Hand-over after the visit to the survey firm

They map quarries and farmland and want an unmanned flying wing: electric, propeller-driven, flying parallel lines on autopilot and photographing the ground straight down. Their sites are rough and airframes wear out, so they plan on 300 aircraft a year.

What it must fit:
- Their compact camera: 109 × 59 × 26 mm, 220 g. The lens barrel is up to 39 mm across, 16 mm long and 15 mm off the middle. 5 V on its USB socket releases the shutter.
- Their catapult: two prongs, 282 mm apart. Each needs a socket 11 mm wide, 9 mm high and 10 mm deep that rises forward at 35°. Each prong pushes forward with up to 90 N for a quarter of a second.
- Their recovery beacon: a disc 21 mm across and 4.5 mm thick, with its own cell and a short wire aerial.
- Their field chargers, which serve 11.1 V packs. Drive power is 250 W.

What it must do:
- Cruise at 75 km/h and stay up for 40 minutes.
- Take 3 g in gusts and pull-ups.
- Land without wheels or a runway, sliding on its underside over grass or stubble, and fly again.
- Keep working in light rain.
- Weigh no more than 2.5 kg at take-off, camera included.
- Travel assembled in a case, so no more than 1,150 mm wide and 750 mm long at rest.

When an airframe is worn out, the autopilot, camera and battery go into the next one. Their crews want to do that in the field with hand tools, in 15 minutes.

How it is built, and by whom, is open.

# The design

**What the catapult and the air ask**

The prongs push with 2 × 90 = 180 N. At the 2.5 kg limit that gives 72 m/s², and after 0.25 s at most 18 m/s. The wing panels outside the root fairing have about 0.135 m², and with the body the plan area is about 0.22 m². Leaving the catapult needs a lift coefficient of 24.5 / (0.61 × 18² × 0.22) = 0.56, and cruise at 20.8 m/s needs 0.42. A moderate aerofoil gives both, so a span of about 1 m is enough.

At 2.0 kg the launch reaches 90 m/s². The 580 g battery then presses on its bay's rear wall with 52 N, so it sits in a close recess and its strap only holds it down.

At 3 g and 2.5 kg wings and body carry 74 N, about 23 N of it on each panel.

**Main choices**

| Question | Taken | Also weighed | Why that loses |
|---|---|---|---|
| Propeller | Folding, at the tail | Fixed, at the tail | Its tip swings 102 mm below the shaft and the belly is only 52 mm below, so it would strike 50 mm into the ground |
| | | Folding, in the nose | It meets the ground first, and takes the place of the battery that balances the aircraft |
| Structure | Foam round a tube frame | Foam alone | At 3 g, with a foam modulus of 20 MPa, a panel's tip rises 100 mm or more; one 8 × 6 carbon tube alone holds it to about 10 mm |
| Elevon drive | A servo in each wing, driving 150 mm from the elevon's inner end | Servos in the body, driving the inner ends | The free length grows from 278 to 428 mm, and twist under air load more than doubles |

**A frame inside the foam**

Eight carbon tubes, 8 mm outside and 6 mm inside, are bonded into six nylon joints. The spars sweep back at 26°, as the wings' leading edges do. A cross member joins them at 305 mm behind the nose and carries bending across the body. Taking 23 N at 0.31 m, it sees 7.1 N m; over 34.4 mm³ that is 206 MPa, moderate for pultruded carbon. The outer tee's solid 13 mm nylon neck would see 33 MPa, against about 48 MPa at break; its true share must be worked out, and the neck thickened if need be. The rear members dip to pass under it with 0.6 mm to spare.

Each launch fitting sits on its spar and on the cross member. If the spar took the whole push between its two joints, it would bend at 79 MPa.

**Elevons that a small servo can hold**

Each elevon is 428 mm long and 29 mm deep. As an upper bound, full dynamic pressure on its whole face at 20.8 m/s gives 265 Pa × 0.0123 m² × 15 mm = 0.05 N m. The tape hinge adds 0.03 N m at full throw. The servo gives 0.35 N m, and the linkage gears it down by at least 1.18, so 0.41 N m is there at stall and 0.14 N m continuously. At 30 m/s the need is 0.13 N m: a third of stall, and just within the continuous figure.

Two tapes stuck face to face in the 1.5 mm gap form the hinge. The elevon's 24° bevel clears the rail at 20° down. The servo arm stands up through the top skin, away from the dirt of landing.

**A propeller that folds before touchdown**

A 1,100 rpm/V outrunner drives an 8 × 7 inch folding pair directly. At 10,000 rpm the pitch alone advances 0.178 m × 167/s = 30 m/s, well above cruise. The motor gives 0.18 N m continuously and 0.28 N m at peak; full throttle in cruise should take about 0.17 N m. At 22 A and 11.1 V that is 244 W.

Spin holds the blades out. When the controller brakes the shaft, the airstream folds them aft. Stopped upright, the lower one still hangs 40 mm below the shaft and lands first from about 1.4° nose-up, so a way to park the blades level must be added. A slit collet grips the plain 4 mm shaft, and one nut clamps collet, driver plate and yoke.

**Placing mass, lens and rain**

The battery lies in the nose, the camera behind it and the control box aft. The estimate puts the centre of gravity 271 mm behind the nose and the neutral point at 288 mm; both need testing. The camera is a push fit in its bay, which leaves the barrel 0.7 mm clear of its well. A glass window closes the port.

Water that passes the lid's edge runs along a gutter to four scuppers, and the bays drain through the belly. The control box has a gasket under its cover and a sponge seal round its plugs. Cooling air enters beside the box, passes the speed controller and goes through a 14 mm tunnel to the motor. A scoop on the tail housing adds more, and the air leaves through the 3 mm gap ahead of the spinner.

**Pieces and how they are made at 300 a year**

| Pieces | Material | Process | What it asks of the shape |
|---|---|---|---|
| Body, lid | Foam | Beads steamed in a mould, the body's round the frame | 1.5° draft on most cores; body parted at the chord plane |
| Frame joints, fittings, horns, tip caps, clamps, control box, tail housing | PA12 | Sintered from powder | No draft; tube sockets and horn eyes drilled to size |
| Winglets, servo plates | Phenolic laminate | Routed | Flat; winglets 2.5 mm thick |
| Elevons, hinge rails | Cedar | Profiled and cut | Constant section; elevons covered in polyester |
| Motor mount, spinner plate, spinner | Aluminium 6061-T6 | Turned, then milled | Round forms with few cuts |
| Collet; yoke | Aluminium 7075-T6 | Turned and slit; milled | Access from few sides |
| Pivot pins | Stainless steel 303 | Turned | One chucking |
| Pushrods, pitot tube | Stainless steel 304 | Cut and threaded; bent | One bend at most |
| Static chamber; plug seal; autopilot board | Resin; foam; FR4 | Printed; cut from sheet; made as a circuit board | Airtight walls; flat outlines |

Only the foam needs moulds: a block cut to shape would have to be split and glued to enclose the frame. The many small nylon pieces differ from one another, and at 300 to 1,200 of each they do without moulds.

Bought parts include tubes, motor, servos, speed controller, battery, blades, window, clevises, tapes, aerials and fasteners.

**Leads and hoses**

Battery leads run aft under the lid to the speed controller, and three phase leads go through the tunnel. Servo leads lie in taped slits in the top skin. Every lead that comes to the autopilot from outside its box plugs in at the front. Two silicone hoses inside the box bring total and static pressure to the airspeed sensor, whose 1 kPa range reads to 40 m/s.

**Building it and moving the electronics**

1. Bond the frame in a jig and mould the body round it.
2. Bond in port, anchors, launch fittings, root pieces and rails.
3. Fit servos, elevons, pushrods, tip caps, winglets and beacon.
4. Fit clamps, motor, speed controller and tail housing.
5. Fit the control box, camera and battery, then the propeller and lid.

To change airframes, the crew undoes two wing screws on the lid, two straps, two M4 screws on the control box and the plugs. Pitot tube and aerials leave with the box.

**Check against the brief**

| Target | Verdict |
|---|---|
| 1,150 mm wide | Met: 1,007 mm over the winglets |
| 750 mm long at rest | Met: 668 mm with the blades folded aft |
| 2.5 kg | Met on the 2.0 kg budget; foam of 150 g a litre would bring an estimated 2.24 kg; to be weighed |
| Camera, beacon | Met: 109 × 59 mm bay, 40 mm well for the 39 mm barrel; 21.3 mm seat for the 21 mm beacon |
| Parallel lines on autopilot, shutter | To be tested in flight; the lead to the camera's USB socket is drawn, its 5 V is to be measured |
| Catapult, 90 N a prong | Socket sizes and spacing met. By calculation 0.9 MPa on the socket's floor, 79 MPa in the spar, at most 20 MPa in the main tee; the fittings' bonds are to be tested |
| 11.1 V, 250 W | Voltage met by an 11.1 V pack. Power isn't shown: 22 A is an estimate, and at a full pack's 12.6 V it makes 277 W, so the controller's throttle needs a limit |
| 75 km/h | To be tested; pitch speed is 30 m/s |
| 40 minutes | To be tested: 80 % of 88.8 Wh allows a mean of 107 W |
| 3 g | To be tested on a loaded wing |
| Belly landing, light rain | To be tested; the landing only once the blades park level and the winglets' corner or bond is settled |
| Change in 15 minutes | To be tested with a crew |

Weak spots still open:
- The collet's grip depends on friction in its cone, so it needs a slip test at 0.28 N m.
- The spinner's single M2 screw relies on thread locker. It holds only the cone, which the yoke keys; to be run at full speed before release.
- A winglet touches the ground when the aircraft rolls about 3° on its belly, or 1° once it settles tail-low. Its lower corner must be raised, or its bond worked out for the blow.
- The static chamber must match the sensor's port heights, which the first sensor has to confirm.

design.py (build123d, millimetres) builds the pieces and their assembly, and ends with product, the parts list, where each made piece names the folder of its shop programs. Its other words: bodies: what moves as one, the first standing still; joins: how the copies of a body hold; joints: a tree, each at 0 in the pose drawn; stops: copies that meet at the end of a range; loops: pins that close a linkage; order: each copy with the way it comes from, and how far; show: about six seconds of the product at work; yearly: how many are made in a year; spec: the ratings, loads, sizes and flows of such a product; drives: what moves each axis; tools: tool points with their payload; balances: it walks, flies, swims or balances; harnesses: wires and cables with their ends, holds and runs, cut to length. Part 1 of 3:

FILE: design.py
"""Flying-wing mapping aircraft: a foam body moulded round a carbon frame, two elevons and a folding pusher propeller."""

import functools
import math

from build123d import *


# The aircraft's frame: x to the right wing, z up from the chord plane, and a station is the distance behind the nose.

# Pod: an elliptic nose, then a curved taper to the round tail face
POD_LENGTH = 500
POD_HALF_WIDTH, POD_WIDEST_AT, POD_SIDE_CURVE = 102, 195, 1.7
POD_HALF_DEPTH, POD_DEEPEST_AT, POD_KEEL_CURVE = 52, 122, 2
POD_FULLNESS = 2.05
TAIL_RADIUS = 29.5

# Wing. A rib is (x, station) of the leading edge, x of the trailing edge, and the thickness that scales its lower and its upper side.
HALF_SPAN = 500
TIP_RIB = (HALF_SPAN, 393, HALF_SPAN, 17.5, 17.5)
ROOT_RIB = (137, 214, 91, 23, 23)
FAIRING_RIBS = [(118, 198, 85, 36, 29), (106, 174, 79, 54, 37), (92, 136, 72, 72, 45), (72, 104, 64, 82, 50)]
# Reflexed aerofoil: share of the foam chord, and of the thickness above and below the chord plane
AEROFOIL = [(0.006, 0.12, 0.10), (0.025, 0.24, 0.19), (0.06, 0.36, 0.28), (0.12, 0.46, 0.35), (0.2, 0.53, 0.40),
            (0.33, 0.56, 0.43), (0.48, 0.53, 0.44), (0.64, 0.45, 0.41), (0.82, 0.30, 0.30)]
EDGE_THICK = 6
TAPE_THICK, EDGE_TAPE_REACH, EDGE_TAPE_FROM, TIP_PATCH_WIDE = 0.3, 20, 120, 50
VENT_D, VENT_DEEP, VENT_PITCH = 6, 0.5, 25
GUN_MARK_D, GUN_MARKS = 18, [(148, 292), (426, 402)]
SEAM_FROM, SEAM_HIGH, SEAM_WIDE = 376, 0.5, 0.8  # the parting line on the flanks
BELLY_RECESSES = [(370, 23, 7), (133, 16, 1.5)]  # station, diameter, depth

# Hinge frame: u runs outward along the hinge, v forward from it
HINGE_X, HINGE_STATION, HINGE_SWEEP = 88, 355, 21
RAIL_WIDE, RAIL_FROM = 8, -5
ELEVON_FROM, ELEVON_LONG, ELEVON_CHORD, ELEVON_EDGE, ELEVON_BEVEL, ELEVON_SKIN = 2, 428, 29.5, 1.4, 24, 0.1
# In the gap two films bend as one: at full throw they strain 1.2 % and take 0.03 N m
HINGE_GAP, HINGE_TAPE_WIDE, HINGE_TAPE_THICK, HINGE_TAPE_UNDER = 1.5, 19, 0.05, 2.5
ELEVON_THROW = 20
ELEVON_UP = {1: 15, -1: -15}
ROOT_DISC_D, ROOT_DISC_STATION, ROOT_DISC_THICK = 34, 356, 2

# Winglet: corners as (station, z, radius)
WINGLET_THICK = 2.5
WINGLET = [(390, 9, 6), (592, 49, 5), (556, -3, 20), (568, -24, 4), (390, -4, 5)]
CAP_WIDE, CAP_WALL, CAP_END = 7, 0.8, 1  # the tip cap, which carries it
CAP_PLUG_LONG, CAP_PIN_D, CAP_PIN_STATIONS = 20, 3, (420, 490)

# Launch fitting
FITTING_X, FITTING_D, FITTING_DEEP = 141, 23, 26
FITTING_RIB_WIDE, FITTING_RIB_LONG, FITTING_TAPER = 6.5, 109, 26
FITTING_KEEL = [(2, -FITTING_DEEP), (18, -15.5), (FITTING_RIB_LONG + 1, -7)]  # behind the boss, z
FITTING_WEB_WIDE, FITTING_WEB_LONG = 5, 92  # bonded into a groove in the foam
SOCKET_SQUARE, SOCKET_DEEP, SOCKET_SLOPE = 11, 10, 35

# Tail housing: station, half width, depth below, height above, fullness above
COWL_ROWS = [(500.5, 29.5, 29.5, 29.5, 2.05), (520, 27.6, 27.3, 27.3, 2.3), (540, 25.8, 25, 25.2, 2.7), (560, 24, 22.6, 23.2, 3.3), (579, 22.3, 20.3, 21.5, 4)]
COWL_WALL = 1.2
HOOD_ROWS, HOOD_BASE, HOOD_FULLNESS = [(517, 19, 37), (538, 18, 32), (566, 13, 20.5)], 14, 4  # the motor's air scoop: station, half width, top

# Propeller, measured aft from the spinner's base
SPINNER_STATION, SPINNER_D, SPINNER_LONG, SPINNER_TIP_D, SPINNER_ARC = 582, 38, 31, 6, 70
PROP_ANGLE = 8
RUNNING_FOLD = 19  # under power a cranked blade stands this far off its stop, where its pull passes through the pin
PIVOT_RADIUS, PIVOT_AFT, PIVOT_D = 21.5, 5, 3
ROOT_WIDE, ROOT_THICK, ROOT_OUT = 8, 6.2, 4.5  # the usual 8 mm folding-blade root
PIN_HEAD_D, PIN_HEAD, PIN_LONG, PIN_GROOVE_D, PIN_GROOVE_WIDE = 5, 0.8, 13.8, 2.3, 0.7  # groove for a DIN 6799 ring
# Blade: radius, offset toward the trailing edge, offset aft, width, pitch angle, thickness, and how far the shank has become an aerofoil
BLADE_ROWS = [(24, 0, 0, 7.4, 0, 5.4, 0), (28, 0.2, -2, 7.4, 8, 5.8, 0), (32, 1, -6.3, 8.5, 24, 6, 0.1), (37, 2.2, -9.8, 12, 38, 5.2, 0.9),
              (43, 3, -12, 15.5, 36, 4.3, 1), (52, 3.3, -13.6, 16.5, 30, 3.4, 1), (62, 3.4, -14.8, 16.2, 25.5, 2.7, 1), (72, 3.6, -15.8, 15, 22, 2.1, 1),
              (82, 4, -16.6, 13, 19.5, 1.6, 1), (92, 5, -17.2, 9.8, 17.5, 1.2, 1), (98.5, 6.4, -17.4, 6, 16, 0.9, 1), (102, 7.6, -17.4, 2.4, 15.5, 0.6, 1)]
BLADE_CAMBER, BLADE_EDGE = 0.04, 0.2
PLATE_THICK, PLATE_HUB_D, PLATE_HUB_LONG, SPIGOT_D, SPIGOT_HIGH = 1.5, 14, 9, 35, 1.2
SPINNER_INSIDE = [(SPIGOT_D / 2, PLATE_THICK), (SPIGOT_D / 2, 3), (15.2, 9), (12, 16), (10.3, 19)]
SPINNER_NOTCH_WIDE, SPINNER_NOTCH_TO, SPINNER_SCREW_SINK = 12.6, 9, 2.5
SPINNER_SINK_D = 4.4  # DIN 974 counterbore for an ISO 4762 M2 head
SPINNER_POCKET_D, SPINNER_POCKET_TO = 6, 24.5
YOKE_WIDE, YOKE_THICK, FORK_WIDE, FORK_FLOOR = 12, 7, ROOT_WIDE + 0.2, PIVOT_RADIUS - ROOT_THICK / 2 - 0.03
RELIEF_WIDE, RELIEF_DEEP = 3, 0.3  # in the fork, for the gate mark on the blade
STUD_D, STUD_THREAD_FROM, STUD_THREAD_TO, CONE_D, CONE_ANGLE = 6, 7.5, 18.5, 8, 10
STUD_TIP_D, STUD_FLATS, STUD_FLATS_LONG, STUD_END = 4.6, 3.5, 4.5, 23.5  # a spanner holds the collet here while the lock nut turns
COLLET_FROM, COLLET_HEAD_D, COLLET_BORE_TO, COLLET_SLIT, COLLET_SLIT_TO = -13, 8.5, 4, 0.6, 1  # its head seats on the motor's bell

# Frame: eight carbon tubes in six nylon joints, bonded on a jig plate that has a bored nest for each joint's round hub
TUBE_D, TUBE_WALL, SOCKET_D, GLUE_PLAY = 8, 1, 8.1, 0.4
JOINT_D, WING_JOINT_D, JOINT_HUB_D, JOINT_HUB_ROUND = 11, 13, 13.6, 5
SOCKET_FROM, SOCKET_TO, CROSS_SOCKET_FROM, CROSS_SOCKET_TO = 7, 27, 22, 44
LOCATOR_X, LOCATOR_D, LOCATOR_HIGH, LOCATOR_POST_D = 39, 5, 14, 12  # pins on the corner joints, by which the mould holds the frame's front
MANDREL_LONG = 30  # loose plugs in the spars' ends, by which it holds the tips
NOSE_MEMBER, NOSE_MEMBER_STATION = 125, 70
MAIN_TEES_APART, MAIN_TEE_STATION, SPAR_SWEEP, CROSS_STATION = 195, 235, 26, 305
REAR_ENDS_APART, REAR_END_STATION, REAR_DROP = 35, 512, 11.5  # the rear members pass under the cross member

# Bays and pockets: corners of the right half as (x, station, radius), and the z of the floor
DRAFT = 1.5
LID_SEAT, LID_FLOOR, LID_PLAY = [(52, 56, 24), (82, 130, 60), (82, 250, 60), (58, 340, 6)], 22, 0.6
GUTTER, SCUPPER_STATIONS = 3, (112, 308)  # rain that passes the lid's edge runs round the seat and overboard
DRAINS = [(133, 4), (270, 4), (374, 8)]  # from the bays through the belly: station, diameter
TUB, TUB_FLOOR = [(62, 106, 6), (72, 152, 30), (72, 250, 30), (53, 320, 6)], -12  # leaves a finger's room beside battery and camera
SILL_FROM, SILL_TOP = 295, 8  # over the cross member
BATTERY_BAY, BATTERY_FLOOR = [(50.5, 89.5, 3), (50.5, 155.5, 3)], -27
SUMP, BELLY_WALL = [(68, 245, 6), (58, 291, 6)], 12  # cored out to an even belly
REAR_BAY, REAR_FLOOR = [(35, 313, 4), (35, 405, 20), (25, 443, 5)], 1
WELL, WELL_FLOOR = [(31, 316, 4), (31, 400, 20), (19, 440, 4)], -24
INLET_STATION, INLET_X, INLET_LONG, INLET_FLOOR = 375, 45, 14, -28  # cooling air falls past both sides of the control box into a drained trench
RAMP_FOOT, RAMP_LONG, RAMP_SLOPE = 29.5, 25, 25  # leads the airstream into it
TUNNEL_D, TUNNEL_Z = 14, -16
SLIT_STATION, SLIT_WIDE, SLIT_FLOOR, WINDOW_X = 326, 3, 1.5, 221  # for the servo leads
STRAP_WIDE, STRAP_THICK, BATTERY_STRAP_X, CAMERA_STRAP_X = 20, 1.5, -24, 28
LID_SCREW_STATIONS, LID_SCREW_SEAT, LID_SCREW_LONG, LID_WELL_D = (77, 300), 36, 20, 32
ANCHOR_D, ANCHOR_HIGH, ANCHOR_POST_D = 11, 13, 22
LID_BUSH_D, LID_BUSH_FLANGE_D, LID_BUSH_FLANGE, LID_BUSH_HOLE = 10.5, 24, 1.5, 5.5
RETAINER_D, RETAINER_THICK, RETAINER_ROOM = 7, 0.8, 9  # keeps each wing screw in the lid
LID_HOLLOW, LID_WALL = [(59, 99, 8), (73, 134, 50), (73, 250, 50), (52, 328, 4), (22, 328, 4), (22, 277, 12)], 6

# Camera and its port
LENS_X, LENS_STATION, LENS_D, LENS_LONG = -15, 205, 36, 16
CAMERA_SIZE, BATTERY_SIZE, BATTERY_STATION = (109, 59, 26), (99, 64, 44), 122.5
# The camera's case is a push fit in its bay, which keeps the lens barrel clear of its well
CAMERA_BAY, CAMERA_FLOOR = [(CAMERA_SIZE[0] / 2, LENS_STATION + end * CAMERA_SIZE[1] / 2, 3) for end in (-1, 1)], -20
PORT_D, PORT_TOP, WINDOW_D, WINDOW_THICK, WINDOW_SEAT = 47, -36, 40, 2, -41
PORT_STEPS = [(37, WINDOW_SEAT), (39.5, -43.5), (42, -46)]  # diameter, from z down
BATTERY_SOCKET, CAMERA_SOCKET_X = (28, -42, 39.7), -30  # XT60 and micro USB, both facing aft

# Servo and linkage, in the hinge frame
SERVO_PLATE, SERVO_PLATE_THICK, SERVO_FLOOR = [(117, 44, 2), (167, 44, 2), (167, 88, 3), (100, 88, 2)], 1.5, -7.3
PLATE_SCREW_U, PLATE_SCREW_V, PLATE_SCREWS_APART = 139.5, 66, 32.5
SERVO_POCKET = [(120, 46, 2), (158, 46, 2), (158, 86, 2), (113, 86, 3), (108, 76, 3)]
SERVO_HIGH, SERVO_LONG, SERVO_THICK, SERVO_EARS, SERVO_OFFSET, SERVO_TOP_U = 26, 23, 10, 32, 5.5, 148
EAR_AT, EAR_THICK, CRADLE_LONG, CRADLE_WALL, CRADLE_PLAY, SERVO_PAD = -4.25, 1.5, 39, 1.2, 0.4, 0.8
LINK_U, ARM_LONG, ARM_THICK, LINK_LONG, LINK_PIN_D, LINK_EYE_D = 152, 12, 2, 66.5, 1.5, 1.55
CLEVIS_LONG, CLEVIS_THREAD_FROM, ROD_D, ROD_LONG, ROD_THREAD = 18, 10, 2, 44, 12
HORN_PIN, HORN_BASE_V, HORN_BASE, HORN_BASE_TOP, HORN_SCREWS_APART = (-3, 16), -12, (20, 10), 1.2, 13
HORN_ROOT_THICK, HORN_TAPER_TO, BACKING_FACE = 4.2, 12.5, -7
SCREW_HOLE_D, PILOT_D = 2.4, 1.7  # clear of M2 and 2.2 screws; core for 2.2 tapping screws

# Recovery beacon under the right wing
BEACON_X, BEACON_STATION, BEACON_D, BEACON_THICK, BEACON_NECK, BEACON_TURN = 274, 311, 21, 4.5, 21, 17
HOLDER_D, HOLDER_FRONT, HOLDER_FACE, HOLDER_SEAT = 37, 10, -12.5, -10.5

# Tail: clamp, mount and motor
CLAMP_LONG, CLAMP_GAP, CLAMP_SCREW_X, CLAMP_SCREW_SEAT = 14, 1, 9.5, 6.5
MOUNT_FLANGE_D, MOUNT_FLANGE, MOUNT_D, MOUNT_BORE, MOUNT_LONG, MOUNT_END, MOUNT_CIRCLE, MOUNT_EYE, MOUNT_NOTCH = 50, 2, 34.5, 32, 19, 2.5, 43, 10, 13
MOTOR_D, MOTOR_LONG, MOTOR_BASE, SHAFT_D, SHAFT_OUT, MOTOR_LEAD_Y = 35, 36, 6, 4, 15, -20
MOTOR_HOLES = [(12.5, 0), (0, 9.5), (-12.5, 0), (0, -9.5)]  # M3 on 19 and 25, the usual face of a 35 mm outrunner
MOTOR_VENT_D, MOTOR_VENT_RADIUS, MOUNT_VENT_D, MOUNT_VENT_ANGLES = 5, 12, 8, (45, 90, 135)
CLAMP_SPIGOT_D, CLAMP_SPIGOT = MOUNT_BORE - 0.2, 2  # centres the mount
COWL_SCREW_AFT, COWL_SCREW_ANGLES = 6, (90, 210, 330)
COWL_PLAY, COWL_PAD_D, MOUNT_HOLE_D = 0.6, 6, 3.6
CONTROLLER_SIZE, CONTROLLER_STATION = (28, 52, 11), 384

# Control box
BOX_FRONT, BOX_WALL, BOX_RIM, BOX_SCREW_SEAT = 340, 1.2, 24, 28
BOX_OUTLINE = [(REAR_BAY[0][0], BOX_FRONT, 3), *REAR_BAY[1:]]
BOX_POSTS, POST_D = [(30.8, 344.2), (21.2, 438.8)], 7
BOARD_FRONT, BOARD_Z, BOARD_THICK = 342.5, 6.5, 1.6
BOARD_OUTLINE, BOARD_HOLES = [(26, 0, 1), (26, 72, 1), (22, 89, 1)], [(22, 16), (18.5, 85)]  # right half: x, distance behind the front edge
LUG_X, LUG_STATION, LUG_SEAT, LUG_WIDE, LUG_THICK = 45, 396, 18, 13, 4  # two lugs screw it to the body
GASKET_WIDE, GASKET_THICK, GASKET_GAP = 3, 1.5, 1
PLUG_WINDOW, PLUG_SEAL_THICK = (50, 8), 1.5
PLUGS = [(-19.5, 7.8, 5), (-9, 9.8, 5), (0.5, 5.8, 5), (8.75, 7.3, 6.5), (19.5, 7.8, 5)]  # JST PH and XH housings: x, width, height
LAMP_AT, PIPE_D, PIPE_SEAT, PIPE_LONG = (11, 86), 3, 35.5, 25.4  # status lamp and its light pipe
SENSOR_AT, STATIC_PORT, TOTAL_PORT = (-13, 70), (2, 12.5, 7), (-2, 12.5, 3)  # airspeed sensor on the board
SENSOR_PORT_D, SENSOR_BARB_D, SENSOR_BARB_LONG = 2.4, 3, 3  # the barbed ports of the XGZP6899 package
CHAMBER_AT, CHAMBER_SIZE, CHAMBER_WALL = (-8.4, 59.5), (9, 9, 10), 0.8  # shuts the barometer in with the sensor's static port
STATIC_X, MEMBRANE_D, MEMBRANE_THICK, MEMBRANE_OPEN = 16, 11, 0.3, 6  # flush static port, which passes air and no water
NIPPLE_Z, NIPPLE_LONG, NIPPLE_D, NIPPLE_BORE = 27, 5, 3.2, 1.5
PITOT_STATION, PITOT_D, PITOT_WALL, PITOT_FOOT, PITOT_SOCKET, PITOT_RISE, PITOT_BEND, PITOT_REACH = 400, 4, 1, 34, 10, 32, 12, 30
WHIP_STATION, WHIP_SEAT, WHIP_LONG, PATCH_STATION, PATCH_SEAT, PATCH_SIZE = 424, 35, 62, 362, 38, 25


def sin(degrees):
    return math.sin(math.radians(degrees))


def cos(degrees):
    return math.cos(math.radians(degrees))


def tan(degrees):
    return math.tan(math.radians(degrees))


def spot(x, station, z=0):
    return Vector(x, -station, z)


AIR = Location((0, 0, POD_HALF_DEPTH))  # the aircraft lies on its belly
ON_BASE = (Align.CENTER, Align.CENTER, Align.MIN)
HANGING = (Align.CENTER, Align.CENTER, Align.MAX)
SIDES = (1, -1)  # right, left
HINGE_AXIS = (-HINGE_GAP / 2, EDGE_THICK / 2)  # v, z


def hinge(side):
    return Location(spot(side * HINGE_X, HINGE_STATION), (0, 0, -side * HINGE_SWEEP))


def flap(side):
    """The elevon within the hinge frame; it turns about the middle of the tape's free width."""
    return Location((0, *HINGE_AXIS), (-ELEVON_UP[side], 0, 0))


def shaft(station, turn=0):
    """On the thrust line: z aft, y up."""
    return Location(spot(0, station), (90, 0, 0)) * Rot(0, 0, turn)


def mirrored(right):
    with BuildPart() as left:
        add(right.mirror(Plane.YZ))
    return left.part


def oval(fullness, upper=None, count=24, start=0):
    """Points round a unit superellipse, from its top; 2 is a circle, more is squarer."""
    points = []
    for k in range(count):
        across, up = -sin(start + 360 * k / count), cos(start + 360 * k / count)
        power = upper if upper and up > 0 else fullness
        reach = (abs(across) ** power + abs(up) ** power) ** (-1 / power)
        points.append((across * reach, up * reach))
    return points


def ring(points):
    return Wire([Edge.make_spline(points, periodic=True, parameters=list(range(len(points) + 1)))])


def pod_size(station):
    """Half width and half depth."""
    def size(most, at, curve):
        if station < at:
            return most * math.sqrt(1 - (1 - station / at) ** 2)
        return most - (most - TAIL_RADIUS) * ((station - at) / (POD_LENGTH - at)) ** curve
    return size(POD_HALF_WIDTH, POD_WIDEST_AT, POD_SIDE_CURVE), size(POD_HALF_DEPTH, POD_DEEPEST_AT, POD_KEEL_CURVE)


@functools.cache
def pod():
    stations = [POD_WIDEST_AT * (1 - cos(angle)) for angle in range(2, 91, 8)]
    stations += [POD_WIDEST_AT + (POD_LENGTH - POD_WIDEST_AT) * k / 10 for k in range(1, 11)]
    return Solid.make_loft([ring([spot(a * pod_size(s)[0], s, b * pod_size(s)[1]) for a, b in oval(POD_FULLNESS)]) for s in stations])


def foam_edge(x):
    """The station of the foam's trailing edge."""
    return HINGE_STATION + (x - HINGE_X) * tan(HINGE_SWEEP) - RAIL_WIDE / cos(HINGE_SWEEP)


def rib(nose_x, nose_station, tail_x, lower_thick, upper_thick, grow=0):
    nose, tail = spot(nose_x, nose_station), spot(tail_x, foam_edge(tail_x))
    nose -= (tail - nose).normalized() * grow * 1.2
    point = lambda share, z: nose + (tail - nose) * share + Vector(0, 0, z + math.copysign(grow, z))
    upper = [point(share, above * upper_thick) for share, above, _ in AEROFOIL] + [point(1, EDGE_THICK / 2)]
    lower = [point(share, -below * lower_thick) for share, _, below in AEROFOIL] + [point(1, -EDGE_THICK / 2)]
    run = [math.sqrt(row[0]) for row in AEROFOIL] + [1]
    curve = Edge.make_spline([*upper[::-1], nose, *lower], parameters=[*(1 - r for r in run[::-1]), 1, *(1 + r for r in run)])
    return Wire([curve, Edge.make_line(lower[-1], upper[-1])])


@functools.cache
def panel(grow=0):
    return Solid.make_loft([rib(*ROOT_RIB, grow), rib(*TIP_RIB, grow)], ruled=True)


@functools.cache
def wing(grow=0):
    """The right wing with its root fairing."""
    return panel(grow).fuse(Solid.make_loft([rib(*r, grow) for r in (ROOT_RIB, *FAIRING_RIBS)]))


@functools.cache
def skin():
    flank = [spot(pod_size(s)[0] + SEAM_HIGH, s) for s in (*range(SEAM_FROM, POD_LENGTH - 20, 20), POD_LENGTH - 1)]
    outline = Wire([Edge.make_spline(flank), *Wire.make_polygon([flank[-1], flank[-1] - (5, 0), flank[0] - (5, 0), flank[0]], close=False).edges()])
    seam = prism(Face(outline), -SEAM_WIDE / 2, SEAM_WIDE / 2)
    return pod().fuse(wing(), wing().mirror(Plane.YZ), seam, seam.mirror(Plane.YZ))


def cowl_form(wall=0, past=0):
    rows = [(s + past * ((k == len(COWL_ROWS) - 1) - (k == 0)), *rest) for k, (s, *rest) in enumerate(COWL_ROWS)]
    return Solid.make_loft([ring([Vector(a * (wide - wall), b * ((above if b > 0 else below) - wall), s - POD_LENGTH) for a, b in oval(POD_FULLNESS, full, 32, 45)])
                            for s, wide, below, above, full in rows])


def hood_form(wall=0, past=0):
    return Solid.make_loft([ring([Vector(a * (wide - wall), HOOD_BASE + b * (top - HOOD_BASE - wall), s - POD_LENGTH - past) for a, b in oval(HOOD_FULLNESS, start=180)])
                            for s, wide, top in HOOD_ROWS])


def blade_form():
    def section(radius, back, aft, wide, pitch, thick, foil):
        chord, points = wide / cos(pitch), []
        for angle in range(0, 360, 18):
            share, side = (1 - cos(angle)) / 2, (0 < angle < 180) - (angle > 180)
            naca = 5 * (0.2969 * share ** 0.5 - 0.126 * share - 0.3516 * share ** 2 + 0.2843 * share ** 3 - 0.1015 * share ** 4)  # four-digit series
            shank = (1 - abs(cos(angle)) ** 3) ** (1 / 3) / 2
            half = foil * (naca * thick + share * BLADE_EDGE / 2) + (1 - foil) * shank * thick
            along, up = (share - 0.5) * chord, side * half + foil * BLADE_CAMBER * chord * (sin(angle) ** 2 - 0.75)
            points.append(Vector(radius - PIVOT_RADIUS, back + along * cos(pitch) + up * sin(pitch), aft + along * sin(pitch) - up * cos(pitch)))
        return ring(points)
    return Solid.make_loft([section(*row) for row in BLADE_ROWS])


def rounded(corners):
    """A face through (x, y, radius) corners, looking up."""
    points = [c[:2] for c in corners]
    if sum(a[0] * b[1] - a[1] * b[0] for a, b in zip(points, points[1:] + points[:1])) < 0:
        points.reverse()
    face = Face(Wire.make_polygon(points))
    for x, y, radius in corners:
        if radius:
            face = face.fillet_2d(radius, [face.vertices().sort_by_distance((x, y, 0))[0]])
    return face


def plan(half):
    """The symmetric outline through the corners (x, station, radius) of its right half."""
    return rounded([(x, -s, r) for x, s, r in half] + [(-x, -s, r) for x, s, r in half[::-1]])


def patch(x, station, wide, long, radius):
    return rounded([(x + a * wide / 2, -station + b * long / 2, radius) for a, b in ((1, 1), (-1, 1), (-1, -1), (1, -1))])


def grown(face, by):
    return Face(face.outer_wire().offset_2d(by))


def prism(face, z0, z1, draft=0):
    """The face at z0, drawn to z1; with draft it widens on the way."""
    solid = Solid.extrude(face.moved(Pos(0, 0, z0)), (0, 0, z1 - z0))
    walls = [f for f in solid.faces() if abs(f.normal_at().Z) < 0.5]
    return solid.draft(walls, Plane((0, 0, z0), z_dir=(0, 0, z1 - z0)), -draft) if draft else solid


def peg(x, station, d, z0, z1, draft=DRAFT):
    """A round core, d across at z0, that widens toward z1."""
    return Solid.make_cone(d / 2, d / 2 + abs(z1 - z0) * tan(draft), abs(z1 - z0), Plane(spot(x, station, z0), z_dir=(0, 0, z1 - z0)))


def rod(at, way, d, start, end):
    way = Vector(way).normalized()
    return Solid.make_cylinder(d / 2, end - start, Plane(Vector(at) + way * start, z_dir=way))


def local(shape, place):
    return shape.moved(place.inverse())


def both(points):
    """Points (x, distance aft) of the right half and their mirror images, as (x, y)."""
    return [(side * x, -aft) for x, aft in points for side in SIDES]


# ---------------------------------------------------------------- frame

CORNER = spot(NOSE_MEMBER / 2, NOSE_MEMBER_STATION)
MAIN_TEE = spot(MAIN_TEES_APART / 2, MAIN_TEE_STATION)
SPAR_WAY = spot(cos(SPAR_SWEEP), sin(SPAR_SWEEP))
OUTER_TEE = MAIN_TEE + SPAR_WAY * ((CROSS_STATION - MAIN_TEE_STATION) / sin(SPAR_SWEEP))
FRONT_WAY = (CORNER - MAIN_TEE).normalized()
REAR_START = MAIN_TEE - Vector(0, 0, REAR_DROP)
REAR_END = spot(REAR_ENDS_APART / 2, REAR_END_STATION)
REAR_WAY = (REAR_END - REAR_START).normalized()
INWARD = Vector(-1, 0, 0)
DRILL_POINT = SOCKET_D / 2 / tan(59)


def on_spar(x):
    return MAIN_TEE + SPAR_WAY * ((x - MAIN_TEE.X) / SPAR_WAY.X)


NOSE_TUBE = NOSE_MEMBER - 2 * SOCKET_FROM
FRONT_TUBE = math.floor((CORNER - MAIN_TEE).length) - 2 * SOCKET_FROM
SPAR_TUBE = math.floor((on_spar(HALF_SPAN - TUBE_D / 4) - MAIN_TEE).length) - SOCKET_FROM
REAR_TUBE = round((REAR_END - REAR_START).length) - SOCKET_FROM
CROSS_TUBE = math.floor(2 * OUTER_TEE.X) - 2 * CROSS_SOCKET_FROM

# A joint's sockets: where each starts, its way, its floor, its mouth and its outside diameter
CORNER_SOCKETS = [((0, 0, 0), INWARD, SOCKET_FROM, SOCKET_TO, JOINT_D), ((0, 0, 0), -FRONT_WAY, SOCKET_FROM, SOCKET_TO, JOINT_D)]
MAIN_SOCKETS = [((0, 0, 0), FRONT_WAY, SOCKET_FROM, SOCKET_TO, JOINT_D), ((0, 0, 0), SPAR_WAY, SOCKET_FROM, SOCKET_TO, WING_JOINT_D),
                ((0, 0, -REAR_DROP), REAR_WAY, SOCKET_FROM, SOCKET_TO, JOINT_D)]
OUTER_SOCKETS = [((0, 0, 0), SPAR_WAY, -SOCKET_TO, SOCKET_TO, WING_JOINT_D), ((0, 0, 0), INWARD, CROSS_SOCKET_FROM, CROSS_SOCKET_TO, WING_JOINT_D)]  # the spar runs through


def tube(length):
    with BuildPart() as part:
        with BuildSketch():
            Circle(TUBE_D / 2)
            Circle(TUBE_D / 2 - TUBE_WALL, mode=Mode.SUBTRACT)
        extrude(amount=length)
    return part.part


def make_nose_member():
    return tube(NOSE_TUBE)


def make_front_member():
    return tube(FRONT_TUBE)


def make_spar():
    return tube(SPAR_TUBE)


def make_rear_member():
    return tube(REAR_TUBE)


def make_cross_member():
    return tube(CROSS_TUBE)


def joint(sockets, bored=True):
    low, high = min(at[2] - d / 2 for at, *_, d in sockets), max(at[2] + d / 2 for at, *_, d in sockets)
    with BuildPart() as part:
        with Locations((0, 0, (low + high) / 2)):
            Cylinder(JOINT_HUB_D / 2, high - low + 1)
        fillet(part.edges().filter_by(GeomType.CIRCLE), JOINT_HUB_ROUND)
        for at, way, floor, mouth, d in sockets:
            add(rod(at, way, d, min(floor, 1), mouth))
        if sockets is CORNER_SOCKETS:
            with Locations((LOCATOR_X - CORNER.X, 0)):
                Cylinder(LOCATOR_D / 2, 2 * LOCATOR_HIGH)  # both ways, as the left joint is turned over
        for at, way, floor, mouth, _ in sockets if bored else []:
            with BuildSketch(Plane(at, x_dir=way, z_dir=way.cross(Vector(0, 0, 1)))):
                bore = SOCKET_D / 2
                Polygon((floor - DRILL_POINT, 0), (mouth + 0.5, 0), (mouth + 0.5, bore + 1), (mouth - 0.5, bore), (floor, bore), align=None)  # with a lead-in
            revolve(axis=Axis(at, way), mode=Mode.SUBTRACT)
    return part.part


def make_corner_joint():
    return joint(CORNER_SOCKETS)


def make_right_main_tee():
    return joint(MAIN_SOCKETS)


def make_left_main_tee():
    return mirrored(make_right_main_tee())


def make_outer_tee():
    return joint(OUTER_SOCKETS)


@functools.cache
def frame_form():
    """The room that the bonded frame and its two mandrels take in the mould."""
    half = [joint(sockets, bored=False).solid().moved(Location(at)) for at, sockets in ((CORNER, CORNER_SOCKETS), (MAIN_TEE, MAIN_SOCKETS), (OUTER_TEE, OUTER_SOCKETS))]
    half += [rod(at, way, TUBE_D, SOCKET_FROM, SOCKET_FROM + length) for at, way, length in
             ((MAIN_TEE, FRONT_WAY, FRONT_TUBE), (MAIN_TEE, SPAR_WAY, SPAR_TUBE + MANDREL_LONG), (REAR_START, REAR_WAY, REAR_TUBE))]
    across = [rod(spot(0, station), INWARD, TUBE_D, -length / 2, length / 2) for station, length in ((NOSE_MEMBER_STATION, NOSE_TUBE), (CROSS_STATION, CROSS_TUBE))]
    return across[0].fuse(across[1], *half, *(h.mirror(Plane.YZ) for h in half))


# ---------------------------------------------------------------- foam

CLEAR = POD_HALF_DEPTH + 6  # above and below all foam
BODY_AT = Location(on_spar(0))  # the foam shrinks toward this point, and so along both spars
FITTING_AT = on_spar(FITTING_X)
SOCKET_MOUTH = spot(0, 7, -22.2)
PEG_D, PEG_TOP = 14, -1.5  # the launch fitting's saddle on the spar
CRADLE_TOP = SERVO_FLOOR + SERVO_THICK + SERVO_PAD + CRADLE_WALL


def fitting_root():
    return [peg(0, 0, PEG_D, PEG_TOP, -20), prism(patch(0, FITTING_WEB_LONG / 2, FITTING_WEB_WIDE, FITTING_WEB_LONG, 2), PEG_TOP - 1, -19, DRAFT)]


def seat_core():
    """The lid's seat, with its gutter and scuppers."""
    scuppers = [prism(patch(0, station, 2 * pod_size(station)[0], GUTTER + 1, 1), LID_FLOOR - GUTTER, LID_FLOOR + 20, DRAFT) for station in SCUPPER_STATIONS]
    land = prism(grown(plan(LID_SEAT), -GUTTER), LID_FLOOR, LID_FLOOR - GUTTER - 1, DRAFT)
    return prism(plan(LID_SEAT), LID_FLOOR - GUTTER, CLEAR, DRAFT).fuse(*scuppers).cut(land)


def tub_core():
    sump = prism(plan(SUMP), -POD_HALF_DEPTH, TUB_FLOOR + 1, DRAFT) & pod().moved(Pos(0, 0, BELLY_WALL))
    sill = prism(plan([(POD_HALF_WIDTH, SILL_FROM, 0), (POD_HALF_WIDTH, BOX_FRONT, 0)]), SILL_TOP, TUB_FLOOR - 1, DRAFT)
    post = peg(0, LID_SCREW_STATIONS[1], ANCHOR_POST_D, LID_FLOOR + 2, -CLEAR)
    return prism(plan(TUB), TUB_FLOOR, LID_FLOOR + 1, DRAFT).fuse(sump.solid()).cut(sill, post)


def inlet_core():
    front = INLET_STATION - INLET_LONG / 2
    ramp = prism(plan([(INLET_X, front - RAMP_LONG, 1), (INLET_X, INLET_STATION, 1)]), LID_FLOOR, CLEAR, DRAFT)
    ramp = ramp.split(Plane(spot(0, front, RAMP_FOOT), z_dir=(0, -sin(RAMP_SLOPE), cos(RAMP_SLOPE))))
    return prism(patch(0, INLET_STATION, 2 * INLET_X, INLET_LONG, 3), INLET_FLOOR, CLEAR, DRAFT).fuse(ramp)


@functools.cache
def upper_cores():
    """All that is moulded in from above."""
    cores = [seat_core(), tub_core(), inlet_core(),
             prism(plan(BATTERY_BAY), BATTERY_FLOOR, LID_FLOOR + 1, DRAFT), prism(plan(CAMERA_BAY), CAMERA_FLOOR, TUB_FLOOR + 1, DRAFT),
             prism(plan(REAR_BAY), REAR_FLOOR, CLEAR, DRAFT), prism(plan(WELL), WELL_FLOOR, REAR_FLOOR + 1, DRAFT),
             prism(patch(0, LUG_STATION, 2 * LUG_X + LUG_WIDE + 2, LUG_WIDE + 2, LUG_WIDE / 2), LUG_SEAT, CLEAR, DRAFT),
             prism(patch(CAMERA_STRAP_X, SUMP[0][1] - 4, 4, 14, 1), CAMERA_FLOOR - 2, TUB_FLOOR + 1, DRAFT),  # drains the camera's bay
             peg(LENS_X, LENS_STATION, WINDOW_D, PORT_TOP, CAMERA_FLOOR + 1)]
    for x, station, long, floor, top in ((BATTERY_STRAP_X, BATTERY_STATION, BATTERY_SIZE[1], BATTERY_FLOOR, LID_FLOOR), (CAMERA_STRAP_X, LENS_STATION, CAMERA_SIZE[1], CAMERA_FLOOR, TUB_FLOOR)):
        cores.append(prism(patch(x, station, STRAP_WIDE + 4, long + 2 * STRAP_THICK + 2, 1), floor - STRAP_THICK, top + 1, DRAFT))
    cores += [peg(0, station, ANCHOR_D, LID_FLOOR - ANCHOR_HIGH, LID_FLOOR + 1) for station in LID_SCREW_STATIONS]
    wing_cores = [prism(patch(WINDOW_X / 2 + 15, SLIT_STATION, WINDOW_X - 30, SLIT_WIDE, 1), SLIT_FLOOR, CLEAR, DRAFT),
                  peg(WINDOW_X, SLIT_STATION, 10, SLIT_FLOOR, 20), peg(LUG_X, LUG_STATION, ANCHOR_D, LUG_SEAT - ANCHOR_HIGH, LUG_SEAT + 1),
                  peg(LOCATOR_X, NOSE_MEMBER_STATION, LOCATOR_POST_D, SILL_TOP, LID_FLOOR + 1),
                  prism(patch(LINK_U + 0.5, -50, 8, 52, 3), CRADLE_TOP - 1, CLEAR, DRAFT).moved(hinge(1))]  # the servo arm's slot
    return [*cores, *wing_cores, *(c.mirror(Plane.YZ) for c in wing_cores)]


@functools.cache
def lower_cores():
    """All that is moulded in from below."""
    cores = [peg(LENS_X, LENS_STATION, PORT_D - 1, PORT_TOP, -CLEAR)]
    cores += [peg(0, station, d - 2 * deep * tan(10), deep - pod_size(station)[1], -CLEAR, 10) for station, d, deep in BELLY_RECESSES]
    cores += [rod(spot(0, station), (0, 0, 1), d, -CLEAR, BATTERY_FLOOR + 1) for station, d in DRAINS]
    wing_cores = [prism(grown(rounded(SERVO_PLATE), 0.3), SERVO_FLOOR, -20, DRAFT).moved(hinge(1)), prism(rounded(SERVO_POCKET), CRADLE_TOP, -10, DRAFT).moved(hinge(1)),
                  *(core.moved(Location(FITTING_AT)) for core in fitting_root())]
    return [*cores, *wing_cores, *(c.mirror(Plane.YZ) for c in wing_cores)]


def tunnel(end=POD_LENGTH + 1):
    """For the motor's leads and its cooling air."""
    return rod(spot(0, 0, TUNNEL_Z), spot(0, 1), TUNNEL_D, WELL[-1][1] - 1, end)


def leading_edge(x):
    return ROOT_RIB[1] + (TIP_RIB[1] - ROOT_RIB[1]) * (x - ROOT_RIB[0]) / (HALF_SPAN - ROOT_RIB[0])


@functools.cache
def vent_marks():
    """The dots that the mould's steam vents leave on the underside, and the rings of its fill guns."""
    def mark(x, station, d):
        at, normal = min(skin().find_intersection_points(Axis(spot(x, station, -CLEAR), (0, 0, 1))), key=lambda hit: hit[0].Z)
        return rod(at, normal, d, -VENT_DEEP, 2)

    taken = [grown(rounded(SERVO_PLATE), 1).moved(hinge(1)), patch(FITTING_X, -FITTING_AT.Y + 8, FITTING_D, 40, 10), patch(FITTING_X, 320, FITTING_RIB_WIDE, 110, 1),
             patch(BEACON_X, BEACON_STATION, HOLDER_D, HOLDER_D, 15), *(patch(x, s, GUN_MARK_D, GUN_MARK_D, 8) for x, s in GUN_MARKS)]
    on_wing = [(x, leading_edge(x) + EDGE_TAPE_REACH + 12 + row * VENT_PITCH) for row in range(5) for x in range(136 - row * 9, HALF_SPAN - TIP_PATCH_WIDE - VENT_D, VENT_PITCH - 2)]
    on_wing = [(x, s) for x, s in on_wing if s < foam_edge(x) - 2 * VENT_D and all(t.distance_to(spot(x, s)) > VENT_D for t in taken)]
    on_fairing = [(x - k * 5, s + k * VENT_PITCH) for x, s in ((96, 200), (116, 225)) for k in range(5)]
    right = [mark(x, s, VENT_D) for x, s in on_wing + on_fairing] + [mark(x, s, GUN_MARK_D) for x, s in GUN_MARKS]
    holes = [(LENS_X, LENS_STATION, PORT_D), *((0, s, d) for s, d, *_ in BELLY_RECESSES + DRAINS)]
    on_pod = [(k * VENT_PITCH, s) for k in range(-3, 4) for s in range(45, POD_LENGTH - VENT_PITCH, VENT_PITCH) if abs(k) * VENT_PITCH < 0.77 * pod_size(s)[0]]
    on_pod = [(x, s) for x, s in on_pod if all(math.hypot(x - a, s - b) > d / 2 + VENT_D for a, b, d in holes)]
    return [*right, *(m.mirror(Plane.YZ) for m in right), *(mark(x, s, VENT_D) for x, s in on_pod)]


@functools.cache
def make_body():
    with BuildPart() as body:
        with Locations(BODY_AT.inverse()):
            add(skin())
            for core in upper_cores():
                add(core, mode=Mode.SUBTRACT)
            add(lower_cores(), mode=Mode.SUBTRACT)
            add(tunnel(), mode=Mode.SUBTRACT)
            add(frame_form(), mode=Mode.SUBTRACT)
            add(vent_marks(), mode=Mode.SUBTRACT)
    return body.part


def lid_blank():
    with BuildPart() as lid:
        add(prism(grown(plan(LID_SEAT), -LID_PLAY), LID_FLOOR, CLEAR, -1))
        add(pod(), mode=Mode.INTERSECT)
    return lid.part


def lid_cores():
    return [core for station in LID_SCREW_STATIONS
            for core in (peg(0, station, LID_WELL_D, LID_SCREW_SEAT - LID_BUSH_FLANGE, CLEAR, 5), peg(0, station, LID_BUSH_D, LID_FLOOR, CLEAR))]


def lid_hollow():
    return (prism(plan(LID_HOLLOW), LID_FLOOR - 1, CLEAR, -DRAFT) & pod().moved(Pos(0, 0, -LID_WALL))).solid()


def make_lid():
    with BuildPart() as lid:
        add(lid_blank())
        add(lid_cores(), mode=Mode.SUBTRACT)
        add(lid_hollow(), mode=Mode.SUBTRACT)
    return lid.part


def make_lid_bush():
    """The wing screw clamps it on the anchor, so the foam is held and not crushed."""
    with BuildPart() as lid_bush:
        add(peg(0, 0, LID_BUSH_D, LID_FLOOR - LID_SCREW_SEAT, 0))
        Cylinder(LID_BUSH_FLANGE_D / 2, LID_BUSH_FLANGE, align=HANGING)
        Hole(LID_BUSH_HOLE / 2)
        with Locations((0, 0, LID_FLOOR - LID_SCREW_SEAT)):
            Cylinder(RETAINER_D / 2 + 0.6, RETAINER_ROOM, align=ON_BASE, mode=Mode.SUBTRACT)  # the retainer rises here as the screw is undone
    return lid_bush.part


def make_anchor():
    """Bonded into the foam; two take the lid's screws, and two the control box's."""
    with BuildPart() as anchor:
        add(peg(0, 0, ANCHOR_D, -ANCHOR_HIGH, 0))
        with BuildSketch(*(Plane.XY.offset(-z) for z in (4, 7.5, 11))):  # grooves that key the glue
            Circle(ANCHOR_D)
            Circle(ANCHOR_D / 2 - 0.5, mode=Mode.SUBTRACT)
        extrude(amount=1.5, mode=Mode.SUBTRACT)
        Cylinder(2.5, 8, align=HANGING, mode=Mode.SUBTRACT)  # M4 insert
    return anchor.part


# ---------------------------------------------------------------- on the wing

def tape(outline):
    with BuildPart() as strip:
        add(wing(TAPE_THICK))
        add(prism(rounded([(x, -s, 0) for x, s in outline]), -CLEAR, CLEAR), mode=Mode.INTERSECT)
        add(wing(), mode=Mode.SUBTRACT)
    return strip.part


@functools.cache
def make_right_edge_tape():
    inner, outer = EDGE_TAPE_FROM, HALF_SPAN - TIP_PATCH_WIDE
    return tape([(inner + 12, leading_edge(inner) - 5), (outer, leading_edge(outer) - 10), (outer, leading_edge(outer) + EDGE_TAPE_REACH), (inner, leading_edge(inner) + EDGE_TAPE_REACH)])


def make_left_edge_tape():
    return mirrored(make_right_edge_tape())


@functools.cache
def make_right_tip_patch():
    inner, outer = HALF_SPAN - TIP_PATCH_WIDE, HALF_SPAN - 0.5
    return tape([(inner, leading_edge(inner) - 10), (outer, leading_edge(outer) - 10), (outer, foam_edge(outer) - 0.5), (inner, foam_edge(inner) - 0.5)])


def make_left_tip_patch():
    return mirrored(make_right_tip_patch())


@functools.cache
def make_right_lead_tape():
    """Shuts the servo lead's slit all the way up to the lid."""
    with BuildPart() as strip:
        add([wing(TAPE_THICK), pod().moved(Pos(TAPE_THICK, 0, TAPE_THICK / 2))])
        add(prism(patch(WINDOW_X / 2 + 30, SLIT_STATION, WINDOW_X - 40, HINGE_TAPE_WIDE, 0), 1, CLEAR - 1), mode=Mode.INTERSECT)
        add([wing(), pod(), seat_core()], mode=Mode.SUBTRACT)
    return strip.part


def make_left_lead_tape():
    return mirrored(make_right_lead_tape())


RAIL_TO = math.floor((HALF_SPAN + CAP_END - HINGE_X - RAIL_WIDE / 2 * sin(HINGE_SWEEP)) / cos(HINGE_SWEEP))


def make_hinge_rail():
    with BuildPart() as rail:
        with BuildSketch():
            slant = RAIL_WIDE / 2 * tan(HINGE_SWEEP)
            Polygon((RAIL_FROM, -RAIL_WIDE / 2), (RAIL_TO + slant, -RAIL_WIDE / 2), (RAIL_TO - slant, RAIL_WIDE / 2), (RAIL_FROM, RAIL_WIDE / 2), align=None)
        extrude(amount=EDGE_THICK / 2, both=True)
    return rail.part


HORN_SCREWS = [(side * HORN_SCREWS_APART / 2, HORN_BASE_V) for side in SIDES]


def elevon_section(inset=0):
    """From the upper front corner, over the trailing edge, to the foot of the bevel."""
    front, back = -HINGE_GAP / 2 - inset, inset - ELEVON_CHORD
    return [(front, -inset), (back, (ELEVON_EDGE - EDGE_THICK) / 2 - inset), (back, inset - (ELEVON_EDGE + EDGE_THICK) / 2),
            (front - round(EDGE_THICK * tan(ELEVON_BEVEL), 1), inset - EDGE_THICK)]


def elevon_strip(start, length, inset=0):
    with BuildPart() as strip:
        with BuildSketch(Plane.YZ.offset(start)):
            Polygon(*elevon_section(inset), align=None)
        extrude(amount=length)
    return strip.part


def make_right_elevon():
    with BuildPart() as elevon:
        add(elevon_strip(ELEVON_FROM, ELEVON_LONG, ELEVON_SKIN))
        with Locations(*((LINK_U + u, v) for u, v in HORN_SCREWS)):
            Hole(SCREW_HOLE_D / 2)
    return elevon.part


def make_left_elevon():
    return mirrored(make_right_elevon())


def make_right_elevon_skin():
    """Ironed on all round; it keeps the wet out and ties the wood across its grain."""
    with BuildPart() as covering:
        add(elevon_strip(ELEVON_FROM, ELEVON_LONG))
        add(elevon_strip(ELEVON_FROM, ELEVON_LONG, ELEVON_SKIN), mode=Mode.SUBTRACT)
        with Locations(*((LINK_U + u, v) for u, v in HORN_SCREWS)):
            Hole(SCREW_HOLE_D / 2)
    return covering.part


def make_left_elevon_skin():
    return mirrored(make_right_elevon_skin())


def hinge_tape(side):
    """Two strips stuck face to face in the gap: one lies on top, the other runs down rail and bevel and under both, so neither can peel."""
    top, upper_edge, lower_edge, foot = (Vector(corner) for corner in elevon_section())
    on_top = top + (upper_edge - top).normalized() * (HINGE_TAPE_WIDE - RAIL_WIDE - HINGE_GAP)
    under = foot + (lower_edge - foot).normalized() * HINGE_TAPE_UNDER
    rail, film = HINGE_GAP / 2, HINGE_TAPE_THICK
    on_elevon = [top + (0, film), on_top + (0, film), on_top, top, foot, under, under - (0, film), foot + (film, -film), top + (film, -film)]
    on_rail = [(rail - film, -film), (rail - film, -EDGE_THICK - film), (rail + HINGE_TAPE_UNDER, -EDGE_THICK - film), (rail + HINGE_TAPE_UNDER, -EDGE_THICK),
               (rail, -EDGE_THICK), (rail, 0), (rail + RAIL_WIDE, 0), (rail + RAIL_WIDE, film)]
    with BuildPart() as strip:
        with BuildSketch(Plane.YZ):
            Polygon((0, film), *(corner.rotate(Axis.Z, -ELEVON_UP[side]) for corner in on_elevon), (0, -film), *on_rail, align=None)
        extrude(amount=ELEVON_LONG / 2, both=True)
    return strip.part


def make_right_hinge_tape():
    return hinge_tape(1)


def make_left_hinge_tape():
    return hinge_tape(-1)


@functools.cache
def make_right_root_piece():
    """A disc on the pod's flank, with a socket for the hinge rail."""
    with BuildPart() as piece:
        add(local(rod(spot(0, ROOT_DISC_STATION), (1, 0, 0), ROOT_DISC_D, 60, 100), hinge(1)))
        add(local(pod().moved(Pos(ROOT_DISC_THICK, 0, 0)), hinge(1)), mode=Mode.INTERSECT)
        with Locations((0.5, RAIL_WIDE, 0)):
            Box(16, RAIL_WIDE + 1.3, EDGE_THICK + 2.6, align=(Align.MAX, Align.MAX, Align.CENTER))
        add(local(skin(), hinge(1)), mode=Mode.SUBTRACT)
        with Locations((RAIL_FROM, RAIL_WIDE, 0)):
            Box(10, RAIL_WIDE + GLUE_PLAY / 2, EDGE_THICK + GLUE_PLAY, align=(Align.MIN, Align.MAX, Align.CENTER), mode=Mode.SUBTRACT)
    return piece.part


def make_left_root_piece():
    return mirrored(make_right_root_piece())


WINGLET_AT = spot(HALF_SPAN + CAP_END + WINGLET_THICK / 2, CAP_PIN_STATIONS[0])
WINGLET_HOLES, WINGLET_HOLE_D = [(CAP_PIN_STATIONS[0] - station, 0) for station in CAP_PIN_STATIONS], CAP_PIN_D + GLUE_PLAY

@functools.cache
def make_right_tip_cap():
    """Slips over the wing's end and plugs the spar; the winglet is bonded to its whole face."""
    with BuildPart() as cap:
        add(panel(TAPE_THICK + CAP_WALL))
        split(bisect_by=Plane.YZ.offset(HALF_SPAN - CAP_WIDE))
        add(panel(TAPE_THICK), mode=Mode.SUBTRACT)
        extrude(Face(rib(*TIP_RIB, TAPE_THICK + CAP_WALL)), CAP_END, dir=(1, 0, 0))
        add(rod(on_spar(HALF_SPAN), SPAR_WAY, TUBE_D - 2 * TUBE_WALL - GLUE_PLAY / 2, -CAP_PLUG_LONG, TUBE_D / 2))
        split(bisect_by=Plane.YZ.offset(HALF_SPAN + CAP_END), keep=Keep.BOTTOM)
        add([rod(spot(HALF_SPAN + CAP_END, station), (1, 0, 0), CAP_PIN_D, 0, WINGLET_THICK) for station in CAP_PIN_STATIONS])
    return cap.part


def make_left_tip_cap():
    return mirrored(make_right_tip_cap())


def winglet_outline():
    return rounded([(-s - WINGLET_AT.Y, z, r) for s, z, r in WINGLET])


def make_winglet():
    with BuildPart() as winglet:
        with BuildSketch():
            add(winglet_outline())
            with Locations(*WINGLET_HOLES):
                Circle(WINGLET_HOLE_D / 2, mode=Mode.SUBTRACT)
        extrude(amount=WINGLET_THICK / 2, both=True)
    return winglet.part


@functools.cache
def make_right_launch_fitting():
    """The catapult's prong pushes in the square socket; two saddles hand the load to the spar and the cross member."""
    (s0, z0), (s1, z1), _ = FITTING_KEEL
    with BuildPart() as fitting:
        with BuildSketch():
            Circle(FITTING_D / 2)
        extrude(amount=-FITTING_DEEP + 0.5)
        fillet(fitting.edges().sort_by(Axis.Z)[0], 6)
        with BuildSketch():
            flank = (0.48 * FITTING_D * cos(20), -0.48 * FITTING_D * sin(20))
            Polygon(flank, (-flank[0], flank[1]), (-FITTING_RIB_WIDE / 2, -FITTING_TAPER), (FITTING_RIB_WIDE / 2, -FITTING_TAPER), align=None)
            with Locations((0, -FITTING_RIB_LONG / 2)):
                SlotOverall(FITTING_RIB_LONG, FITTING_RIB_WIDE, rotation=90)
        extrude(amount=-FITTING_DEEP + 5)
        add(local(wing(), Location(FITTING_AT)), mode=Mode.SUBTRACT)
        add(fitting_root())
        with BuildSketch(Plane.YZ):
            Polygon((s1 - 2 * s0, 2 * z0 - z1), *((-s, z) for s, z in FITTING_KEEL[1:]), (-FITTING_RIB_LONG - 1, 2 * z0 - z1), align=None)
        extrude(amount=FITTING_D, both=True, mode=Mode.SUBTRACT)
        add(rod((0, 0, 0), SPAR_WAY, TUBE_D + GLUE_PLAY, -PEG_D, PEG_D), mode=Mode.SUBTRACT)
        add(rod(spot(0, CROSS_STATION + FITTING_AT.Y), INWARD, TUBE_D + GLUE_PLAY, -PEG_D, PEG_D), mode=Mode.SUBTRACT)
        with BuildSketch(Plane(SOCKET_MOUTH, x_dir=(1, 0, 0), z_dir=(0, cos(SOCKET_SLOPE), sin(SOCKET_SLOPE))).offset(-6)):
            RectangleRounded(SOCKET_SQUARE, SOCKET_SQUARE - 2, 1.2)
        extrude(amount=SOCKET_DEEP + 6, mode=Mode.SUBTRACT)
    return fitting.part


def make_left_launch_fitting():
    return mirrored(make_right_launch_fitting())


BEACON_AT = Location(spot(BEACON_X, BEACON_STATION))


def beacon_outline(play=0):
    with BuildSketch() as outline:
        Circle(BEACON_D / 2 + play)
        with PolarLocations(BEACON_NECK / 2, 1, 90 + BEACON_TURN):
            SlotOverall(BEACON_NECK + 2 * play, 10 + 2 * play)
    return outline.sketch.face()


def make_beacon_holder():
    with BuildPart() as holder:
        with BuildSketch(Plane.XY.offset(HOLDER_FACE).rotated((0, 0, -SPAR_SWEEP))):
            with Locations((0, HOLDER_D / 2)):
                SlotCenterToCenter(HOLDER_D, HOLDER_D, rotation=90)
            split(bisect_by=Plane.XZ.offset(-HOLDER_FRONT))
        extrude(amount=-HOLDER_FACE)
        chamfer(holder.edges().group_by(Axis.Z)[0], 0.6)
        add(local(panel(), BEACON_AT), mode=Mode.SUBTRACT)
        add(prism(beacon_outline(0.15), HOLDER_FACE - 1, HOLDER_SEAT), mode=Mode.SUBTRACT)
    return holder.part


def make_beacon():
    with BuildPart() as beacon:
        add(prism(beacon_outline(), -BEACON_THICK, 0))
        chamfer(beacon.edges().group_by(Axis.Z)[0], 0.6)
        with Locations((0, 0, -BEACON_THICK)):
            Cylinder(2.7, 1.6, mode=Mode.SUBTRACT)  # its button
        add(rod((-(BEACON_NECK - 2) * sin(BEACON_TURN), (BEACON_NECK - 2) * cos(BEACON_TURN), -BEACON_THICK / 2), (0, 1, 0), 1, 0, 20))  # its aerial
    return beacon.part


# ---------------------------------------------------------------- elevon drives

PLATE_SCREWS = [(PLATE_SCREW_U, PLATE_SCREW_V + side * PLATE_SCREWS_APART / 2) for side in SIDES]
SERVO_AXIS = (PLATE_SCREW_V - SERVO_OFFSET, SERVO_FLOOR + SERVO_THICK / 2)  # v, z
PLATE_HOLE_D, PLATE_SINK_D = 2.4, 4.5


def make_right_servo_plate():
    with BuildPart() as plate:
        add(prism(rounded(SERVO_PLATE), 0, SERVO_PLATE_THICK))
        with Locations(*(Location((u, v, 0), (180, 0, 0)) for u, v in PLATE_SCREWS)):
            CounterSinkHole(PLATE_HOLE_D / 2, PLATE_SINK_D / 2, counter_sink_angle=90)
    return plate.part


def make_left_servo_plate():
    return mirrored(make_right_servo_plate())


def make_servo_frame():
    """The servo's ears drop into slots, and the plate shuts it in."""
    with BuildPart() as frame:
        with BuildSketch():
            RectangleRounded(SERVO_HIGH - 2, SERVO_LONG + 3.4, 1, align=(Align.MAX, Align.CENTER))
            RectangleRounded(13, CRADLE_LONG, 1, align=(Align.MAX, Align.CENTER))
        extrude(amount=SERVO_THICK + SERVO_PAD + CRADLE_WALL)
        with BuildSketch():
            Rectangle(3 * SERVO_HIGH, SERVO_LONG + CRADLE_PLAY)
            with Locations((EAR_AT, 0)):
                Rectangle(EAR_THICK + CRADLE_PLAY, SERVO_EARS + 2 * CRADLE_PLAY)
        extrude(amount=SERVO_THICK + SERVO_PAD, mode=Mode.SUBTRACT)
        chamfer([e for e in frame.edges().group_by(Axis.Z)[0].filter_by(Axis.X) if abs(e.center().Y) < SERVO_LONG / 2 + CRADLE_PLAY], 0.4)
        with Locations(*((u - SERVO_TOP_U, v - PLATE_SCREW_V) for u, v in PLATE_SCREWS)):
            Cylinder(1.5, 6, align=ON_BASE, mode=Mode.SUBTRACT)  # M2 inserts
    return frame.part


def make_servo_pad():
    """Drawn as the plate squeezes it, from 1.1; it takes up the frame's play."""
    with BuildPart() as pad:
        Box(19, 19, SERVO_PAD, align=ON_BASE)
    return pad.part


def make_servo_case():
    with BuildPart() as case:
        with Locations((-SERVO_HIGH / 2, SERVO_OFFSET)):
            Box(SERVO_HIGH, SERVO_LONG, SERVO_THICK)
        fillet(case.edges().filter_by(Axis.X), 0.8)
        with BuildSketch(Plane.YZ.offset(EAR_AT)):
            with Locations((SERVO_OFFSET, 0)):
                RectangleRounded(SERVO_EARS, SERVO_THICK - 2, 1)
                with GridLocations(SERVO_EARS - 4, 0, 2, 1):
                    Circle(1, mode=Mode.SUBTRACT)
        extrude(amount=EAR_THICK / 2, both=True)
        add(rod((0, 0, 0), (1, 0, 0), 8, 0, 1.5))  # bearing collar
        add(rod((0, 0, 0), (1, 0, 0), 4.06, -5, 2), mode=Mode.SUBTRACT)
    return case.part


def make_servo_arm():
    with BuildPart() as arm:
        with BuildSketch(Plane.YZ.offset(LINK_U - SERVO_TOP_U)):
            with Locations((0, ARM_LONG / 2)):
                SlotCenterToCenter(ARM_LONG, 4.4, rotation=90)
            with Locations((0, ARM_LONG)):
                Circle(LINK_EYE_D / 2, mode=Mode.SUBTRACT)
        extrude(amount=ARM_THICK / 2, both=True)
        add(rod((0, 0, 0), (1, 0, 0), 7, 1.6, 5))  # hub
        add(rod((0, 0, 0), (1, 0, 0), 4, -4.9, 6))  # splined output shaft and its screw
    return arm.part


def make_clevis():
    with BuildPart() as clevis:
        with BuildSketch(Plane.YZ):
            with Locations((0, 4)):
                SlotCenterToCenter(8, 4, rotation=90)
        extrude(amount=2.3, both=True)
        add(rod((0, 0, 0), (0, 0, 1), 4.8, 8.5, CLEVIS_LONG))
        Box(ARM_THICK + 0.3, 6, 15, mode=Mode.SUBTRACT)
        add(rod((0, 0, 0), (1, 0, 0), LINK_PIN_D, -2, 2))
        add(rod((0, 0, 0), (0, 0, 1), ROD_D, CLEVIS_THREAD_FROM, CLEVIS_LONG), mode=Mode.SUBTRACT)
    return clevis.part


def make_pushrod():
    with BuildPart() as pushrod:
        Cylinder(ROD_D / 2, ROD_LONG, align=ON_BASE)  # M2 at both ends
    return pushrod.part
